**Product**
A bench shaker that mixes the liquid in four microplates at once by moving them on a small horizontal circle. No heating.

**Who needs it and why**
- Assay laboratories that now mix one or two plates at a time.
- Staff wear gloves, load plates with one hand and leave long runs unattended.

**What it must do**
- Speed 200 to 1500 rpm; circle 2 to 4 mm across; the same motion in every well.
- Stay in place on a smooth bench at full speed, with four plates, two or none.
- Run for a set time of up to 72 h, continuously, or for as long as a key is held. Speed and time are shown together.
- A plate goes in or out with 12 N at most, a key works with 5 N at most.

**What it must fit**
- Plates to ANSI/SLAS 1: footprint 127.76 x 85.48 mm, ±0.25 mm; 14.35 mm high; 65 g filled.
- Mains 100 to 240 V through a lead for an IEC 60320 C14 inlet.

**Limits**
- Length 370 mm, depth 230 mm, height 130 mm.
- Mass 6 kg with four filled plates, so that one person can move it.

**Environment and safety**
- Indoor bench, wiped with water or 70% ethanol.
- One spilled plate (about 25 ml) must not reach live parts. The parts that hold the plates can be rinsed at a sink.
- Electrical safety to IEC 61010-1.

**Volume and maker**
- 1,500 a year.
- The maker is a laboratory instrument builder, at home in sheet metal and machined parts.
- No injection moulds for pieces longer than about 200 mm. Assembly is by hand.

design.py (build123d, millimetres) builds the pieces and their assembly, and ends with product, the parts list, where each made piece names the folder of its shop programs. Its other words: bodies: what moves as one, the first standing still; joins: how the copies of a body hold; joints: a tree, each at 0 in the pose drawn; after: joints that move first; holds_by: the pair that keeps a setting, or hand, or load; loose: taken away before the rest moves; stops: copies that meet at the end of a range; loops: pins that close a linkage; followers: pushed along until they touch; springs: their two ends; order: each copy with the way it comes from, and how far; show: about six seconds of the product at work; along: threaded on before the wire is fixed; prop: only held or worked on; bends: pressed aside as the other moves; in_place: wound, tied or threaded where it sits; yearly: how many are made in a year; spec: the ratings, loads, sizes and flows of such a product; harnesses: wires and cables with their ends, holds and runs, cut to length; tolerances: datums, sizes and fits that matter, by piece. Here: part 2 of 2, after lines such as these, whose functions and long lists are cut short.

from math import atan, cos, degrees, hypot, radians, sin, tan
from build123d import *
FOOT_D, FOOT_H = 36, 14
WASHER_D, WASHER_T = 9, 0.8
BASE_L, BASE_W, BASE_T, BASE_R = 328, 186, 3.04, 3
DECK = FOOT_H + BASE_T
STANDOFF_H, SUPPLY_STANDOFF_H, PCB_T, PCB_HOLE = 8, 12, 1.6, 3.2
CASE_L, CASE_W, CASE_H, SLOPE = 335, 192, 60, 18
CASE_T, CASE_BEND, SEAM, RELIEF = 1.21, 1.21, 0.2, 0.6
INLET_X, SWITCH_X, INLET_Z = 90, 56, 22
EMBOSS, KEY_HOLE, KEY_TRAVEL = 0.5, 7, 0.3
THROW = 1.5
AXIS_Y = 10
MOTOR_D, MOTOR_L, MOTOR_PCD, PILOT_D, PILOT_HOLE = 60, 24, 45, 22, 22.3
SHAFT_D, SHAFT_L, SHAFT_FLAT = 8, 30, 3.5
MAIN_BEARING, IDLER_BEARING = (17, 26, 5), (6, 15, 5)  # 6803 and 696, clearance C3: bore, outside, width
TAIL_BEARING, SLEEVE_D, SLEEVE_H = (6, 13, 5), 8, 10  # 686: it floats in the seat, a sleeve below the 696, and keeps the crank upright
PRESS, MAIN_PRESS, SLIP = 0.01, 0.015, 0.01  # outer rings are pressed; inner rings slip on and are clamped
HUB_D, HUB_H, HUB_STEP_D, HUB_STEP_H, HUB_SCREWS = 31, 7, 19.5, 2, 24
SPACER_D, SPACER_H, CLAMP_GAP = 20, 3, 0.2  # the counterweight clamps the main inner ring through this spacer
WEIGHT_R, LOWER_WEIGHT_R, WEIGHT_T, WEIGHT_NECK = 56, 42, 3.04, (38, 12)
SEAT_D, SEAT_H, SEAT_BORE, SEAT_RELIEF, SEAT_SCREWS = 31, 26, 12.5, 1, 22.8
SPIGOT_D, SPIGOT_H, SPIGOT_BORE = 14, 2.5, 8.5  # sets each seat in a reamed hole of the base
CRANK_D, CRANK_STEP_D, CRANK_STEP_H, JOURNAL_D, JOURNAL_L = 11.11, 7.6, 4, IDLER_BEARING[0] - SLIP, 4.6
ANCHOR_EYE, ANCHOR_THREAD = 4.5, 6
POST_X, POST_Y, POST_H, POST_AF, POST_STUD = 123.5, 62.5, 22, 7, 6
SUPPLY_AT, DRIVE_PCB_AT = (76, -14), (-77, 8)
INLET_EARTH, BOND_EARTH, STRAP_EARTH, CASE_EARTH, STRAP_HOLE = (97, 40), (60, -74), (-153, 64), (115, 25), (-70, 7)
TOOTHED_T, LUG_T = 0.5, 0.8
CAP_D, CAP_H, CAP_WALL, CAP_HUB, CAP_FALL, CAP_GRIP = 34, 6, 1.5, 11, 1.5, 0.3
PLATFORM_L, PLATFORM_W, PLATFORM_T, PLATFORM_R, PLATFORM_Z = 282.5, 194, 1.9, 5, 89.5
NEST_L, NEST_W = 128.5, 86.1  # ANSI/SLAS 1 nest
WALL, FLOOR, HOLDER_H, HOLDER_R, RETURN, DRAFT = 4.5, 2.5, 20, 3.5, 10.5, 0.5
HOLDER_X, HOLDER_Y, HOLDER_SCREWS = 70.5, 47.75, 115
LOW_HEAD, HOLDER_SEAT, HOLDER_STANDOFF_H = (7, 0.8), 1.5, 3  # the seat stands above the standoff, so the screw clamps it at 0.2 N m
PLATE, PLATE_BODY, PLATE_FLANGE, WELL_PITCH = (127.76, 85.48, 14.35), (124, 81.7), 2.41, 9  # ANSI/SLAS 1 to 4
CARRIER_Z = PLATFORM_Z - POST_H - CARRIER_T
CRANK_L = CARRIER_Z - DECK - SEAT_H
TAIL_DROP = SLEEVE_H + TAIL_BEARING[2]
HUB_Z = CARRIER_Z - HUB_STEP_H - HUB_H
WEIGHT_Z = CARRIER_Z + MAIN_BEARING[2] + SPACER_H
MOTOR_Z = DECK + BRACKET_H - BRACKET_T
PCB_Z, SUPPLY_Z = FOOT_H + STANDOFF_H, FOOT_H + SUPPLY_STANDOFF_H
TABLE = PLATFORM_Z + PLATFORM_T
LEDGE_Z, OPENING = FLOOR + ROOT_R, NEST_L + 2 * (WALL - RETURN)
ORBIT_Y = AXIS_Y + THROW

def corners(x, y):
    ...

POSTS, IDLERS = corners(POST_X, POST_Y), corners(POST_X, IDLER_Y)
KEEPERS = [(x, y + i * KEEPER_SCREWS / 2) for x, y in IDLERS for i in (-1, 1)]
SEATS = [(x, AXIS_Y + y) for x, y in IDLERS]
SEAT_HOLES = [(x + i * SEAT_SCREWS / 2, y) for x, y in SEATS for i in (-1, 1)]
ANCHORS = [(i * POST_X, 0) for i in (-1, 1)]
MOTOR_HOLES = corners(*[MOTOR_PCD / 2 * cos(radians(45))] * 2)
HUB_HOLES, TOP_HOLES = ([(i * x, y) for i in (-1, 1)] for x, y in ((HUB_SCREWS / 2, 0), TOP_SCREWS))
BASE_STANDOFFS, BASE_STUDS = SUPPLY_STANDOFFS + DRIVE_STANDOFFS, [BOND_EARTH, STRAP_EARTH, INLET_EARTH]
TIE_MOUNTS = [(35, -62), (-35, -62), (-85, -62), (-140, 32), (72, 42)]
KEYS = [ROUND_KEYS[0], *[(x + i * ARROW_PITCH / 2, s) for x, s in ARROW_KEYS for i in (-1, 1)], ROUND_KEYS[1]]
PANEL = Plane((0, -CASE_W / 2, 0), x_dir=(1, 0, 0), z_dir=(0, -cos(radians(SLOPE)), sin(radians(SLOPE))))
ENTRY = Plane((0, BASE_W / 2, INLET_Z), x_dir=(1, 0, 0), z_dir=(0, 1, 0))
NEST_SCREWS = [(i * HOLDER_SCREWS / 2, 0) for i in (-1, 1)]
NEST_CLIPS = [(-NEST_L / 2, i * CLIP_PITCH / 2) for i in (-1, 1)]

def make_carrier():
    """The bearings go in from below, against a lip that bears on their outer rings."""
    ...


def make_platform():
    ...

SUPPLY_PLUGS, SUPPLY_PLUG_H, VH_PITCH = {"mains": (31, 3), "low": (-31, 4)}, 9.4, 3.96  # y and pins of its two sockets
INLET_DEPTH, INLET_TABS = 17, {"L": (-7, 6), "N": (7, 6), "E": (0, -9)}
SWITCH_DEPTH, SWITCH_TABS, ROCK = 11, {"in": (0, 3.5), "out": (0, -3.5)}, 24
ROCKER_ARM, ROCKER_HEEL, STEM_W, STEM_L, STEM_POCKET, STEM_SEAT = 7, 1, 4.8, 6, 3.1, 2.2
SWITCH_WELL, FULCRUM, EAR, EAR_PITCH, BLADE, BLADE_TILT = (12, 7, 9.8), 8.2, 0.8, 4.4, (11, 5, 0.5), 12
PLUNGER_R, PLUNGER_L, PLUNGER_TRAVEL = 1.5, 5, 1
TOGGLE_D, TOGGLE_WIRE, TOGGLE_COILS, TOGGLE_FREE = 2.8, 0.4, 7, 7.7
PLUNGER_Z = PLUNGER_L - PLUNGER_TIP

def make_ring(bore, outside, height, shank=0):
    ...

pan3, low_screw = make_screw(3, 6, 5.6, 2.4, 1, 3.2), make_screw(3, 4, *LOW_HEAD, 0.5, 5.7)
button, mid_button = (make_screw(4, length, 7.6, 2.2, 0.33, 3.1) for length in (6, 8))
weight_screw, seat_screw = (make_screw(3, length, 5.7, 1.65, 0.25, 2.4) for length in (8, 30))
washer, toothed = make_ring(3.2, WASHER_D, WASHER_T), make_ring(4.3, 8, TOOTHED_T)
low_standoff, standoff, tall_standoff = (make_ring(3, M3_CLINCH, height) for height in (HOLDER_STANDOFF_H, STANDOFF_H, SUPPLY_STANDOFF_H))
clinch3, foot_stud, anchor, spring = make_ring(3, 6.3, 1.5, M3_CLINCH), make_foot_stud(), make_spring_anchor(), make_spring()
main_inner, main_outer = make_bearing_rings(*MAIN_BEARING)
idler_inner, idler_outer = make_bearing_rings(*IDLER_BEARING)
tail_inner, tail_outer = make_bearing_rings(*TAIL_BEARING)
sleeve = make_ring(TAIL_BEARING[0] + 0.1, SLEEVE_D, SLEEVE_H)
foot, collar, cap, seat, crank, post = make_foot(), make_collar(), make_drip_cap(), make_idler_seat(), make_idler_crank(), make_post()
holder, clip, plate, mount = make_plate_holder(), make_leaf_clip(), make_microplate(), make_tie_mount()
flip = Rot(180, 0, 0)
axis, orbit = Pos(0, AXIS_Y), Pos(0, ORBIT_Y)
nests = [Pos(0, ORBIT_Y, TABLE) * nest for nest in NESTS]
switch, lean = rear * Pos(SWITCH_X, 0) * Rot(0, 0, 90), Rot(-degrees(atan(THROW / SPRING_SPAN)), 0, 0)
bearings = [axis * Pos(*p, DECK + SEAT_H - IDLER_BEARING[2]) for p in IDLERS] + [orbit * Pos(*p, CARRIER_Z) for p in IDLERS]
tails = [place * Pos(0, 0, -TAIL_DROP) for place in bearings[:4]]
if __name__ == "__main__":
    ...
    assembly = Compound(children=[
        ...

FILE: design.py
        *[orbit * Pos(*p, HUB_Z - WEIGHT_T) * flip * weight_screw for p in HUB_HOLES],  # Weight screw, thread lock
        *[orbit * Pos(*p, WEIGHT_Z + WEIGHT_T) * weight_screw for p in TOP_HOLES],  # Weight screw, thread lock
        orbit * Pos(0, 0, WEIGHT_Z - SPACER_H) * make_ring(MAIN_BEARING[0] + 0.1, SPACER_D, SPACER_H),  # Bearing spacer-1
        orbit * Pos(0, 0, CARRIER_Z) * main_inner,  # Main bearing inner-1
        orbit * Pos(0, 0, CARRIER_Z) * main_outer,  # Main bearing outer-1
        *[axis * Pos(*p, DECK) * seat for p in IDLERS],  # Idler seat
        *[Pos(*p, DECK + SEAT_H) * washer for p in SEAT_HOLES],  # Large washer
        *[Pos(*p, DECK + SEAT_H + WASHER_T) * seat_screw for p in SEAT_HOLES],  # Seat screw, thread lock
        *[axis * Pos(*p, DECK + SEAT_H) * crank for p in IDLERS],  # Idler crank
        *[place * idler_inner for place in bearings],  # Idler bearing inner
        *[place * idler_outer for place in bearings],  # Idler bearing outer
        *[place * Pos(0, 0, TAIL_BEARING[2]) * sleeve for place in tails],  # Bearing sleeve
        *[place * tail_inner for place in tails],  # Tail bearing inner
        *[place * tail_outer for place in tails],  # Tail bearing outer
        *[place * flip * button for place in tails],  # Crank screw, thread lock
        *[place * Pos(0, 0, IDLER_BEARING[2]) * button for place in bearings[4:]],  # Crank screw, thread lock
        orbit * Pos(0, 0, CARRIER_Z) * make_carrier(),  # Carrier-1
        *[orbit * Pos(*p, CARRIER_Z) * flip * button for p in KEEPERS],  # Keeper screw, thread lock
        *[axis * Pos(*p, DECK) * anchor for p in ANCHORS],  # Spring anchor, thread lock
        *[orbit * Pos(*p, CARRIER_Z) * flip * anchor for p in ANCHORS],  # Spring anchor, thread lock
        *[axis * Pos(*p, DECK + ANCHOR_EYE) * lean * spring for p in ANCHORS],  # Preload spring
        *[orbit * Pos(*p, PLATFORM_Z - POST_H) * post for p in POSTS],  # Post, thread lock
        *[orbit * Pos(*p, PLATFORM_Z - CAP_H) * cap for p in POSTS],  # Drip cap
        orbit * Pos(0, 0, PLATFORM_Z) * make_platform(),  # Platform-1
        *[orbit * Pos(*p, TABLE) * mid_button for p in POSTS],  # Platform screw, nylon patch
        *[nest * Pos(*p, -PLATFORM_T) * low_standoff for nest in nests for p in NEST_SCREWS],  # Holder standoff
        *[nest * holder for nest in nests],  # Plate holder
        *[nest * Pos(p) * clip for nest in nests for p in NEST_CLIPS],  # Leaf clip
        *[nest * Pos(*p, HOLDER_SEAT) * low_screw for nest in nests for p in NEST_SCREWS],  # Holder screw, nylon patch
        *[nest * Pos((NEST_L - PLATE[0]) / 2, 0, LEDGE_Z) * plate for nest in nests],  # Microplate
    ])


def copies(name, *numbers):
    return [f"{name}-{n}" for n in numbers]


def every(name, count):
    return copies(name, *range(1, count + 1))


def joined(kind, names, hosts):
    return [[name, host, kind] for name, host in zip(names, hosts * len(names))]


def on_panel(x, s, z=0):
    return list(PANEL.from_local_coords((x, s, z)) + Vector(0, 0, DECK))


def on_rear(x, y, z=0):
    return list(ENTRY.from_local_coords((x, y, z)) + Vector(0, 0, DECK))


def on_stem(z):
    return on_rear(SWITCH_X, z * sin(radians(ROCK / 2)), z * cos(radians(ROCK / 2)))


def put(names, way, travel):
    return {"put": names, "from": way, "travel": travel}


def made(folder, material, finish, **more):
    return {"folder": folder, "material": material, "finish": finish, **more}


def thread(male, start, end, d=4, pitch=0.7):
    return {"male": male, "d": d, "pitch": pitch, "from": start, "to": end}


def spade(copy, x, tab, depth):
    return {"on": copy, "by": "spade 4.8", "at": on_rear(x + tab[0], tab[1], -depth), "out": FRONT}


def base_ring(n, out):
    return {"on": f"Earth stud-{n}", "by": "ring M4", "at": [*BASE_STUDS[n - 2], DECK + TOOTHED_T], "out": out, "row": ABOVE}


def tie(n, along):
    return {"tie": f"Tie mount-{n}", "at": [*TIE_MOUNTS[n - 1], DECK + 6], "along": along}


def supply_plug(name):
    y, pins = SUPPLY_PLUGS[name]
    return {"on": "Power supply-1", "by": f"JST VH {pins}", "at": [SUPPLY_AT[0], SUPPLY_AT[1] + y, SUPPLY_Z + PCB_T + SUPPLY_PLUG_H],
            "out": ABOVE, "row": [1, 0, 0]}


def motor_leads(angle):
    out = [cos(radians(angle)), sin(radians(angle)), 0]
    return {"on": "Motor-1", "by": "lead", "at": [out[0] * MOTOR_D / 2, AXIS_Y + out[1] * MOTOR_D / 2, MOTOR_Z - 16], "out": out,
            "row": [-out[1], out[0], 0]}


def wires(start, end, size, amps, colours):
    return [[net, f"{start}.{pin}", f"{end}.{pin}", f"{size} {colour}", amps] for pin, (net, colour) in enumerate(colours.items(), 1)]


ABOVE, BELOW, FRONT, BEHIND, LEFT, RIGHT = [0, 0, 1], [0, 0, -1], [0, -1, 0], [0, 1, 0], [-1, 0, 0], [1, 0, 0]
OUT_OF_PANEL, INTO_PANEL = list(PANEL.z_dir), list(-PANEL.z_dir)
INTO_STEM = [0, cos(radians(ROCK / 2)), -sin(radians(ROCK / 2))]
FOUR, SIX = range(1, 5), range(1, 7)
BASE_CLINCHED = [*copies("Standoff", 6, 7, 8, 9), *every("Supply standoff", 4), *copies("Earth stud", 2, 3, 4)]
MOTOR = "flat brushless motor 24 V 30 W, 3000 rpm, with Hall sensors, 60 x 24, shaft 8 with a flat"
TACT = "tactile switch 6 x 6 x 8.5, 1.6 N, 12 V 50 mA"
ROCKER = ("snap-in rocker switch 250 V 6 A, 21 x 15, 4 N, "
          f"with spring: wire {TOGGLE_WIRE}, free length {TOGGLE_FREE}, {TOGGLE_COILS} active coils, 2.7 N/mm")

product = {
    "name": "Four-plate orbital microplate shaker",
    "yearly": 1500,
    "pieces": {
        "Base plate": made("base_plate", "mild steel S235", "#33373b paint"),
        "Housing": made("housing", "steel DC01", "#f4f3ef paint"),
        "Foot": made("foot", "rubber NBR", "black rubber"),
        "Splash collar": made("splash_collar", "rubber NBR", "black rubber"),
        "Drip cap": made("drip_cap", "rubber NBR", "black rubber"),
        "Rear panel": made("rear_panel", "galvanised steel DX51D", "zinc steel"),
        "Supply cover": made("supply_cover", "galvanised steel DX51D", "zinc steel"),
        "Overlay": made("overlay", "PET", "#56728f plastic"),
        "Display filter": made("display_filter", "PET", "#3a1c10 clear"),
        # Each board has a controller, whose firmware isn't written
        "Panel board": made("panel_board", "FR4", "black plastic"),
        "Drive board": made("drive_board", "FR4", "green plastic"),
        "Motor bracket": made("motor_bracket", "steel DC01", "zinc steel"),
        "Eccentric": made("eccentric", "free-cutting steel 11SMnPb30", "blackened steel"),
        "Counterweight": made("counterweight", "mild steel S235", "zinc steel"),
        "Lower weight": made("lower_weight", "mild steel S235", "zinc steel"),
        "Preload spring": made("preload_spring", "stainless steel 304", "stainless steel"),
        "Idler seat": made("idler_seat", "aluminium 6061-T6", "aluminium"),
        "Idler crank": made("idler_crank", "free-cutting steel 11SMnPb30", "blackened steel"),
        "Carrier": made("carrier", "aluminium 6061-T6", "aluminium"),
        "Platform": made("platform", "aluminium 6061-T6", "aluminium"),
        "Plate holder": made("plate_holder", "ABS", "#faf9f6 plastic", set=True),
        "Leaf clip": made("leaf_clip", "stainless spring steel 301", "stainless steel", flexible=True),
        "Microplate": {"bought": "96-well microplate, ANSI/SLAS", "material": "PS", "finish": "clear", "grams": 65, "prop": True},  # filled
        "Motor": {"bought": MOTOR, "finish": "black paint", "grams": 280, "threads": [thread(False, [*p, 0], [*p, -7]) for p in MOTOR_HOLES]},
        "Motor shaft": {"bought": MOTOR, "finish": "steel", "grams": 20},
        "Power supply": {"bought": "switching power supply 100-240 V to 24 V 65 W, open frame 2 x 3 inch",
                         "finish": "dark grey plastic", "grams": 110},
        "Fused inlet": {"bought": "IEC 60320 C14 mains inlet 250 V 10 A with fuse drawer, fuse 5 x 20 T2A", "finish": "black plastic", "grams": 16},
        "Mains switch": {"bought": ROCKER, "finish": "black plastic", "grams": 4},
        "Switch rocker": {"bought": ROCKER, "finish": "black plastic", "grams": 1},
        "Switch spring": {"bought": ROCKER, "material": "spring steel", "finish": "steel", "grams": 0.07},
        "Switch plunger": {"bought": ROCKER, "material": "PA6", "finish": "white plastic", "grams": 0.05},
        "Contact blade": {"bought": ROCKER, "material": "brass C260", "finish": "brass", "grams": 0.2},
        "LED display": {"bought": "LED display, 4 digits 0.4 inch with colon, white, common cathode, 3 V 20 mA",
                        "finish": "#3a1c10 plastic", "inside": "white plastic", "grams": 5},
        "Key switch": {"bought": TACT, "finish": "black plastic", "grams": 0.3},
        "Key plunger": {"bought": TACT, "finish": "black plastic", "grams": 0.1},
        "Tie mount": {"bought": "self-adhesive cable tie mount 12.5 x 12.5", "material": "PA6", "finish": "white plastic"},
        "Post, thread lock": {"bought": "hexagon spacer M4 x 22, male-female, zinc-plated steel", "material": "steel", "finish": "zinc steel",
                              "threads": [thread(True, [0, 0, 0], [0, 0, -POST_STUD]), thread(False, [0, 0, POST_H], [0, 0, POST_H - 8])]},
        "Holder screw, nylon patch": {"bought": "ultra-low head screw M3 x 4, head 7, stainless", "material": "stainless steel 304",
                                      "finish": "stainless steel", "threads": [thread(True, [0, 0, 0], [0, 0, -4], 3, 0.5)]},
        "Platform screw, nylon patch": {"bought": "ISO7380 M4x8", "material": "stainless steel 304", "finish": "stainless steel"},
        "Housing nut": {"bought": "square weld nut DIN 928 M4", "material": "steel", "finish": "#f4f3ef paint",
                        "threads": [thread(False, [0, 0, 0], [0, 0, 3.2])]},
        "Spring anchor, thread lock": {"bought": "tension spring anchor M4, with cross hole", "material": "steel", "finish": "zinc steel",
                                       "threads": [thread(True, [0, 0, 0], [0, 0, -ANCHOR_THREAD])]},
        "Bearing spacer": {"bought": "bearing spacer ring 17 x 20 x 3", "material": "steel", "finish": "steel"},
        "Bearing sleeve": {"bought": "bearing spacer sleeve 6 x 8 x 10", "material": "steel", "finish": "steel"},
        "Large washer": {"bought": "large washer ISO 7093, 3.2 x 9 x 0.8", "material": "steel", "finish": "zinc steel"},
        "Toothed washer": {"bought": "toothed lock washer DIN 6797 A, 4.3 x 8 x 0.5", "material": "steel", "finish": "zinc steel"},
        **{name: {"bought": part, "finish": "steel" if "BEARING" in part else "zinc steel"} for part, names in {
            "BEARING 6803 C3": ["Main bearing inner", "Main bearing outer"],
            "BEARING 696 C3": ["Idler bearing inner", "Idler bearing outer"],
            "BEARING 686": ["Tail bearing inner", "Tail bearing outer"],
            "ISO7045 M4x8": ["Housing screw, thread lock"],
            "ISO7045 M3x6": ["Board screw, thread lock", "Bracket screw, thread lock", "Bay screw, thread lock"],
            "ISO4017 M4x12": ["Foot stud, thread lock"],
            "ISO7380 M4x6": ["Crank screw, thread lock", "Keeper screw, thread lock"],
            "ISO7380 M4x8": ["Motor screw, thread lock", "Earth screw, thread lock"],
            "ISO7380 M3x8": ["Weight screw, thread lock"],
            "ISO7380 M3x30": ["Seat screw, thread lock"],
            "ISO10642 M3x6": ["Inlet screw, nylon patch"],
            "ISO4026 M4x10": ["Set screw, thread lock"],
            "ISO10511 M4": ["Earth nut"],
            "STUD M4x12": ["Earth stud"],
            "STANDOFF M3x3": ["Holder standoff"],
            "STANDOFF M3x8": ["Standoff"],
            "STANDOFF M3x12": ["Supply standoff"],
            "CLINCH M3": ["Inlet nut"]}.items() for name in names},
    },
    "bodies": {
        "frame": ["Base plate-1"],
        "rotor": ["Motor shaft-1", "Eccentric-1", "Set screw, thread lock-1", "Counterweight-1", "Lower weight-1", "Bearing spacer-1",
                  *every("Weight screw, thread lock", 4), "Main bearing inner-1"],
        "table": ["Carrier-1", "Main bearing outer-1", *copies("Idler bearing outer", 5, 6, 7, 8), *every("Keeper screw, thread lock", 8),
                  *copies("Spring anchor, thread lock", 3, 4), *every("Post, thread lock", 4), *every("Drip cap", 4), "Platform-1",
                  *every("Platform screw, nylon patch", 4), *every("Holder standoff", 8), *every("Plate holder", 4), *every("Leaf clip", 8),
                  *every("Holder screw, nylon patch", 8), "Toothed washer-5", "Earth screw, thread lock-1"],
        **{f"idler {n}": [f"Idler crank-{n}", *copies("Idler bearing inner", n, n + 4), *copies("Crank screw, thread lock", n, n + 4),
                          f"Bearing sleeve-{n}", f"Tail bearing inner-{n}"] for n in FOUR},
        **{f"plate {n}": [f"Microplate-{n}"] for n in FOUR},
        **{f"key {n}": [f"Key plunger-{n}"] for n in SIX},
        "rocker": ["Switch rocker-1", "Switch spring-1"],
        "plunger": ["Switch plunger-1"],
        "blade": ["Contact blade-1"],
    },
    "joins": [
        *joined("weld", every("Housing nut", 6), ["Housing-1"]),
        *joined("press", [*every("Standoff", 5), "Earth stud-1"], ["Housing-1"]),
        *joined("press", every("Inlet nut", 2), ["Rear panel-1"]),
        *joined("press", BASE_CLINCHED, ["Base plate-1"]),
        *joined("press", every("Holder standoff", 8), ["Platform-1"]),
        *joined("press", every("Idler bearing outer", 4), every("Idler seat", 4)),
        *joined("press", ["Main bearing outer-1", *copies("Idler bearing outer", 5, 6, 7, 8)], ["Carrier-1"]),
        *joined("press", every("Drip cap", 4), every("Post, thread lock", 4)),
        *joined("overmould", every("Foot", 4), every("Foot stud, thread lock", 4)),
        *[[f"Plate holder-{(n + 1) // 2}", f"Leaf clip-{n}", "stake"] for n in range(1, 9)],
        *joined("snap", every("Splash collar", 4), ["Housing-1"]),
        ["Mains switch-1", "Rear panel-1", "snap"],
        *joined("solder", [*every("LED display", 2), *every("Key switch", 6)], ["Panel board-1"]),
        *joined("glue", [*every("Display filter", 2), "Housing-1"], ["Overlay-1"]),
        *joined("glue", every("Tie mount", len(TIE_MOUNTS)), ["Base plate-1"]),
    ],
    "joints": [
        {"name": "drive", "type": "hinge", "on": "frame", "moves": "rotor", "at": [0, AXIS_Y, MOTOR_Z], "axis": ABOVE},
        {"name": "orbit", "type": "hinge", "on": "rotor", "moves": "table", "at": [0, ORBIT_Y, CARRIER_Z + 2.5], "axis": ABOVE},
        *[{"name": f"idler {n}", "type": "hinge", "on": "frame", "moves": f"idler {n}", "at": [x, AXIS_Y + y, DECK + SEAT_H - 2.5], "axis": ABOVE}
          for n, (x, y) in enumerate(IDLERS, 1)],
        *[{"name": f"plate {n}", "type": "slide", "on": "table", "moves": f"plate {n}", "at": [x, ORBIT_Y + y, TABLE + LEDGE_Z], "axis": ABOVE,
           "range": [0, HOLDER_H], "loose": True} for n, (x, y) in enumerate(corners(HOLDER_X, HOLDER_Y), 1)],
        *[{"name": f"key {n}", "type": "slide", "on": "frame", "moves": f"key {n}", "at": on_panel(*p, -5), "axis": INTO_PANEL,
           "range": [0, KEY_TRAVEL]} for n, p in enumerate(KEYS, 1)],
        {"name": "mains", "type": "hinge", "on": "frame", "moves": "rocker", "at": on_rear(SWITCH_X, 0), "axis": RIGHT, "range": [0, ROCK],
         "holds_by": ["Switch plunger-1", "Contact blade-1"]},
        {"name": "plunger", "type": "slide", "on": "rocker", "moves": "plunger", "at": on_stem(PLUNGER_Z), "axis": INTO_STEM,
         "range": [0, PLUNGER_TRAVEL]},
        {"name": "contact", "type": "hinge", "on": "frame", "moves": "blade", "at": on_rear(SWITCH_X, 0, -FULCRUM), "axis": LEFT,
         "range": [0, 2 * BLADE_TILT]},
    ],
    # The plunger tips the blade either way; the way given is that of switching on
    "followers": [{"joint": "plunger", "between": ["Switch plunger-1", "Contact blade-1"], "toward": -1},
                  {"joint": "contact", "between": ["Contact blade-1", "Switch plunger-1"], "toward": 1}],
    "loops": [{"between": [f"idler {n}", "table"], "at": [x, ORBIT_Y + y, CARRIER_Z + 2.5], "axis": ABOVE} for n, (x, y) in enumerate(IDLERS, 1)],
    "stops": [*[{"joint": f"key {n}", "at": KEY_TRAVEL, "between": [f"Key plunger-{n}", f"Key switch-{n}"]} for n in SIX],
              *[{"joint": "mains", "at": end, "between": ["Switch rocker-1", "Mains switch-1"]} for end in (0, ROCK)],
              *[{"joint": "contact", "at": end, "between": ["Contact blade-1", "Mains switch-1"]} for end in (0, 2 * BLADE_TILT)]],
    "bends": [[f"Leaf clip-{n}", f"Microplate-{(n + 1) // 2}"] for n in range(1, 9)],
    "springs": [*[{"copy": f"Preload spring-{n}", "from": ["frame", [x, AXIS_Y, DECK + ANCHOR_EYE]],
                   "to": ["table", [x, ORBIT_Y, CARRIER_Z - ANCHOR_EYE]]} for n, (x, _) in enumerate(ANCHORS, 1)],
                {"copy": "Switch spring-1", "from": ["plunger", on_stem(PLUNGER_Z)], "to": ["rocker", on_stem(STEM_SEAT)]}],
    # Nuts, studs and standoffs go into base and housing after bending and before painting, into the platform after anodising
    # The bracket's screws, which the rotor uncovers as it turns, get their last turn once the carrier runs freely
    "order": [
        {"put": ["Base plate-1"]},
        put(BASE_CLINCHED, BELOW, 14),
        {"group": "motor", "steps": [
            {"put": ["Motor bracket-1"]},
            put(["Motor-1", "Motor shaft-1"], BELOW, 55),
            put(every("Motor screw, thread lock", 4), ABOVE, 8)]},
        put(["@motor"], ABOVE, 10),
        put(every("Large washer", 4), ABOVE, 3),
        put(every("Bracket screw, thread lock", 4), ABOVE, 8),
        put(["Power supply-1", "Drive board-1", *every("Tie mount", len(TIE_MOUNTS))], ABOVE, 10),
        put(copies("Board screw, thread lock", *range(6, 14)), ABOVE, 8),
        *[step for n in FOUR for step in (
            {"group": f"idler {n}", "steps": [
                {"put": [f"Idler seat-{n}"]},
                {"group": f"crank {n}", "steps": [
                    {"put": [f"Idler crank-{n}"]},
                    put([f"Idler bearing inner-{n}", f"Idler bearing outer-{n}"], BELOW, 22),
                    put([f"Bearing sleeve-{n}"], BELOW, 17),
                    put([f"Tail bearing inner-{n}", f"Tail bearing outer-{n}"], BELOW, 8),
                    put([f"Crank screw, thread lock-{n}"], BELOW, 8)]},
                put([f"@crank {n}"], ABOVE, 25)]},  # a tube over the crank presses on the 696's outer ring
            put([f"@idler {n}"], ABOVE, 10))],
        put(copies("Large washer", *range(5, 13)), ABOVE, 3),
        put(every("Seat screw, thread lock", 8), ABOVE, 32),
        {"group": "rear panel", "steps": [{"put": ["Rear panel-1"]}, put(every("Inlet nut", 2), FRONT, 20)]},
        put(["@rear panel"], ABOVE, 5),
        put(every("Bay screw, thread lock", 2), ABOVE, 45),
        put(["Fused inlet-1"], BEHIND, 26),
        put(every("Inlet screw, nylon patch", 2), BEHIND, 8),
        put(["Mains switch-1", "Switch rocker-1", "Switch spring-1", "Switch plunger-1", "Contact blade-1"], BEHIND, 20),
        *[put([name], ABOVE, 10) for name in ("Toothed washer-4", "Earth nut-4")],
        put(["Supply cover-1"], ABOVE, 45),
        put([*copies("Bay screw, thread lock", 3, 4, 5, 6), *every("Spring anchor, thread lock", 2)], ABOVE, 8),
        {"group": "carrier", "steps": [
            {"put": ["Carrier-1"]},
            *[put([f"Idler bearing inner-{n}", f"Idler bearing outer-{n}"], BELOW, 8) for n in range(5, 9)],
            put(every("Keeper screw, thread lock", 8), BELOW, 8),
            put(["Main bearing inner-1", "Main bearing outer-1"], BELOW, 8),
            put(["Eccentric-1"], BELOW, 10),
            put(["Lower weight-1"], BELOW, 8),
            put([*every("Weight screw, thread lock", 2), *copies("Spring anchor, thread lock", 3, 4)], BELOW, 10),
            put(["Bearing spacer-1"], ABOVE, 5),
            put(["Counterweight-1"], ABOVE, 5),
            put(copies("Weight screw, thread lock", 3, 4), ABOVE, 10),
            put(["Toothed washer-5"], BELOW, 3),
            put(["Earth screw, thread lock-1"], BELOW, 10),
            put(every("Post, thread lock", 4), ABOVE, 8)]},
        put(["@carrier"], ABOVE, 30),
        put(copies("Crank screw, thread lock", 5, 6, 7, 8), ABOVE, 8),
        put(["Set screw, thread lock-1"], FRONT, 14),
        {"put": every("Preload spring", 2), "in_place": "opened"},
        *[put([name], ABOVE, 10) for name in ("Toothed washer-3", "Earth nut-3")],
        {"group": "housing", "steps": [
            {"put": ["Housing-1"]},
            {"put": every("Housing nut", 3), "path": [[0, 0, 3], [0, 30, 0], [0, 0, -12]]},
            {"put": copies("Housing nut", 4, 5, 6), "path": [[0, 0, 3], [0, -30, 0], [0, 0, -12]]},
            put([*every("Standoff", 5), "Earth stud-1"], OUT_OF_PANEL, 14),
            *[put([name], INTO_PANEL, 14) for name in ("Toothed washer-1", "Earth nut-1")],
            put(every("Splash collar", 4), ABOVE, 6),
            {"group": "panel", "steps": [
                {"put": ["Panel board-1"]},
                put(every("LED display", 2), OUT_OF_PANEL, 5),
                *[put([f"Key switch-{n}", f"Key plunger-{n}"], OUT_OF_PANEL, 5) for n in SIX]]},
            put(["@panel"], INTO_PANEL, 12),
            put(every("Board screw, thread lock", 5), INTO_PANEL, 8),
            {"group": "overlay", "steps": [{"put": ["Overlay-1"]}, put(every("Display filter", 2), INTO_PANEL, 3)]},
            put(["@overlay"], OUT_OF_PANEL, 3)]},
        # The housing lies on its face in front of the base while its two leads are connected
        *[put([name], ABOVE, 10) for name in ("Toothed washer-2", "Earth nut-2")],
        {"put": ["@housing"], "path": [[0, 0, 25], [0, 6, 0], [0, 0, 55]]},  # its rear flange passes behind the carrier
        put(every("Housing screw, thread lock", 6), BELOW, 10),
        *[step for n in FOUR for step in (
            {"group": f"foot {n}", "steps": [{"put": [f"Foot stud, thread lock-{n}"]}, put([f"Foot-{n}"], BELOW, 15)]},
            put([f"@foot {n}"], BELOW, 5))],
        put(every("Drip cap", 4), ABOVE, 8),
        {"group": "tray", "steps": [
            {"put": ["Platform-1"]},
            put(every("Holder standoff", 8), BELOW, 5),
            *[step for n in FOUR for step in (
                {"group": f"holder {n}", "steps": [{"put": [f"Plate holder-{n}"]}, put(copies("Leaf clip", 2 * n - 1, 2 * n), BELOW, 22)]},
                put([f"@holder {n}"], ABOVE, 22))],
            put(every("Holder screw, nylon patch", 8), ABOVE, 8)]},
        put(["@tray"], ABOVE, 5),
        put(every("Platform screw, nylon patch", 4), ABOVE, 10),
        put(every("Microplate", 4), ABOVE, HOLDER_H),
    ],
    "harnesses": [
        {"name": "Live link", "after": "Mains switch-1",
         "ends": {"fuse": spade("Fused inlet-1", INLET_X, INLET_TABS["L"], INLET_DEPTH),
                  "switch": spade("Mains switch-1", SWITCH_X, SWITCH_TABS["in"], SWITCH_DEPTH)},
         "runs": [["fuse", 45, "switch"]],
         "wires": [["L", "fuse.1", "switch.1", "0.75 mm2 brown", 0.8]]},
        {"name": "Mains", "after": "Mains switch-1",
         "ends": {"supply": supply_plug("mains"), "neutral": spade("Fused inlet-1", INLET_X, INLET_TABS["N"], INLET_DEPTH),
                  "switch": spade("Mains switch-1", SWITCH_X, SWITCH_TABS["out"], SWITCH_DEPTH)},
         "holds": {"tie": tie(5, BEHIND)},
         "runs": [["supply", 50, "tie", 40, "neutral"], ["tie", 42, "switch"]],
         "wires": [["L switched", "switch.1", "supply.1", "0.75 mm2 brown", 0.8], ["N", "neutral.1", "supply.3", "0.75 mm2 blue", 0.8]]},
        {"name": "Earth", "after": "Toothed washer-4",
         "ends": {"inlet": spade("Fused inlet-1", INLET_X, INLET_TABS["E"], INLET_DEPTH), "base": base_ring(4, BEHIND)},
         "runs": [["inlet", 55, "base"]],
         "wires": [["PE", "inlet.1", "base.1", "0.75 mm2 green-yellow"]]},
        {"name": "Housing earth", "after": "Toothed washer-1",
         "ends": {"housing": {"on": "Earth stud-1", "by": "ring M4", "at": on_panel(*CASE_EARTH, -CASE_T - TOOTHED_T), "out": RIGHT,
                              "row": INTO_PANEL},
                  "base": {**base_ring(2, RIGHT), "after": "Toothed washer-2"}},
         "runs": [["base", 130, [135, -70, 22], [152, -74, 32], "housing"]],
         "wires": [["PE", "base.1", "housing.1", "0.75 mm2 green-yellow"]]},

        # Tied on both sides of the orbit, so that only the free bow flexes
        {"name": "Platform earth", "after": "Earth screw, thread lock-1",
         "ends": {"base": {**base_ring(3, FRONT), "after": "Toothed washer-3"},
                  "carrier": {"on": "Earth screw, thread lock-1", "by": "ring M4", "out": LEFT, "row": BELOW,
                              "at": [STRAP_HOLE[0], ORBIT_Y + STRAP_HOLE[1], CARRIER_Z - TOOTHED_T]}},
         "holds": {"beam": {"tie": "Carrier-1", "at": [STRAP_HOLE[0] - 31, ORBIT_Y + STRAP_HOLE[1], CARRIER_Z - 1.3], "along": LEFT},
                   "deck": {**tie(4, LEFT), "after": "Toothed washer-3"}},
         "runs": [["carrier", 20, "beam", 63, "deck", 32, "base"]],
         "wires": [["PE", "base.1", "carrier.1", "0.75 mm2 green-yellow silicone flex"]]},
        {"name": "24 V", "after": "Board screw, thread lock-13",
         "ends": {"supply": supply_plug("low"), "drive": {"board": "Drive board-1", "ref": "J1"}},
         "holds": {f"tie{n}": tie(n, LEFT) for n in (1, 2)},
         "runs": [["supply", 60, "tie1", 72, "tie2", 65, "drive"]],
         "wires": [["+24V", "supply.1", "drive.1", "AWG20 red", 1.5], ["GND", "supply.4", "drive.2", "AWG20 black", 1.5]]},
        {"name": "Motor phases", "after": "Board screw, thread lock-13",
         "ends": {"motor": motor_leads(180), "drive": {"board": "Drive board-1", "ref": "J2"}},
         "runs": [["motor", 42, "drive"]],
         "wires": wires("motor", "drive", "AWG22", 1.2, {"U": "yellow", "V": "green", "W": "blue"})},
        {"name": "Hall sensors", "after": "Board screw, thread lock-13",
         "ends": {"motor": motor_leads(150), "drive": {"board": "Drive board-1", "ref": "J3"}},
         "runs": [["motor", 60, "drive"]],
         "wires": wires("motor", "drive", "AWG26", 0.02, {"+5V": "red", "GND": "black", "H1": "yellow", "H2": "green", "H3": "blue"})},
        {"name": "Panel", "after": "Set screw, thread lock-1",
         "ends": {"drive": {"board": "Drive board-1", "ref": "J4"}, "panel": {"board": "Panel board-1", "ref": "J1"}},
         "holds": {"tie": tie(3, RIGHT)},
         "runs": [["drive", 66, "tie", 130, [-45, -68, 32], [-60, -62, 46], "panel"]],
         "wires": wires("drive", "panel", "AWG26", 0.3, {"+5V": "red", "GND": "black", "COMMAND": "white", "TACHO": "yellow"})},
    ],
    "spec": {
        "size": [CASE_L, None, None], "grams": 5000, "volts": 230, "watts": 80, "rpm": 1500,  # nominal mass, most input
        "mates": [["Plate holder-1", "SBS nest"], ["Microplate-1", "SBS plate"], ["Microplate-1", "wells 96"]],
        "wetted": every("Microplate", 4), "meets": ["water", "ethanol"], "range_c": [4, 45],
        "work": [{"drive": "drive", "by": "motor", "out": "idler 1", "travel": 360, "newtons": 14, "rated": 95}],
        "acts": [
            {"act": "lift", "mate": "bench", "from": 0, "to": 50, "grip": "Base plate-1", "at": [BASE_L / 2, 0, FOOT_H],
             "by": ["weight", "suction"], "curve": [[0, 0], [2, 75], [4, 50], [50, 50]], "source": "weight worked, suction guessed"},
            {"act": "switch on", "joint": "mains", "from": 0, "to": ROCK, "grip": "Switch rocker-1", "at": on_rear(SWITCH_X, -5.5, 5),
             "hold": "Housing-1", "by": ["Switch spring-1", ["Switch plunger-1", "Contact blade-1"]],
             "curve": [[0, 4], [8, 3.2], [12, 1.3], [15, 0], [16, -0.4], [23.5, -1.2], [ROCK, 3]], "source": "worked"},
            {"act": "plate in nest", "joint": "plate 1", "from": HOLDER_H, "to": 0, "grip": "Microplate-1",
             "at": [-HOLDER_X, ORBIT_Y - HOLDER_Y, TABLE + LEDGE_Z + PLATE[2]], "hold": "Base plate-1",
             "by": [[clip, "Microplate-1"] for clip in every("Leaf clip", 2)],
             "curve": [[HOLDER_H, -0.6], [14, -0.6], [12.5, 2], [9.5, 2.5], [7, 8], [5, 8], [2, 5.7], [0, 5.7]], "source": "worked"},
            # The finger presses the overlay's pad, and that the plunger
            *[{"act": f"key press, {task}", "joint": f"key {n}", "from": 0, "to": KEY_TRAVEL, "grip": f"Key plunger-{n}",
               "at": on_panel(*KEYS[n - 1], EMBOSS), "hold": "Housing-1", "by": ["snap dome of the bought switch", "overlay film"],
               "curve": [[0, 0.7], [0.15, 2.9], [0.25, 2.3], [KEY_TRAVEL, 3.5]], "source": "1.6 N switch and the film, worked"}
              for n, task in ((2, "speed"), (4, "time"), (1, "start and stop"), (6, "short mix"))],
            {"act": "plate out of nest", "joint": "plate 1", "from": 0, "to": HOLDER_H, "grip": "Microplate-1",
             "at": [-HOLDER_X, ORBIT_Y - HOLDER_Y - PLATE_BODY[1] / 2, TABLE + LEDGE_Z + 10], "hold": "Base plate-1",
             "by": [[clip, "Microplate-1"] for clip in every("Leaf clip", 2)],
             "curve": [[0, 7], [3, 7.2], [7, 6], [9, 3], [12, 2.5], [13.5, 0.6], [HOLDER_H, 0.6]], "source": "worked"}],
    },
    "tolerances": {
        "Carrier": {"features": [{"at": [0, 0, 2.5], "d": MAIN_BEARING[1] - MAIN_PRESS, "size": "JS6"},
                                 *[{"at": [*p, 2.5], "d": IDLER_BEARING[1] - PRESS, "size": "JS6", "position": 0.05} for p in IDLERS]]},
        "Base plate": {"features": [{"at": [*p, BASE_T / 2], "d": SPIGOT_D, "size": "H7", "position": 0.05} for p in SEATS]},
        "Idler seat": {"features": [{"at": [0, 0, SEAT_H - 2.5], "d": IDLER_BEARING[1] - PRESS, "size": "JS6"},
                                    {"at": [0, 0, SEAT_H - TAIL_DROP - 2.5], "d": TAIL_BEARING[1] + SLIP, "size": "JS6"},
                                    {"at": [0, 0, -1], "d": SPIGOT_D - SLIP, "size": "js6", "position": 0.03}]},
        # All throws of a lot are cut in one setting of the jaws
        "Idler crank": {"features": [{"at": at, "d": JOURNAL_D, "size": "js6", "position": 0.025} for at in ([0, 0, -2], [0, THROW, CRANK_L + 2])]},
        "Eccentric": {"features": [{"at": [0, 0, HUB_H + HUB_STEP_H + 2.5], "d": MAIN_BEARING[0] - SLIP, "size": "js6"},
                                   {"at": [0, -THROW, HUB_H], "d": SHAFT_D, "size": "H7", "position": 0.02}]},
    },
    "show": [
        {"move": {"plate 1": HOLDER_H}, "seconds": 0.7},
        {"move": {"plate 1": 0}, "seconds": 0.7},
        {"move": {"mains": ROCK}, "light": True, "seconds": 0.4},
        {"move": {"key 1": KEY_TRAVEL}, "seconds": 0.2},
        {"move": {"key 1": 0}, "seconds": 0.2},
        {"move": {"drive": 4800}, "seconds": 4, "steady": True},
    ],
}
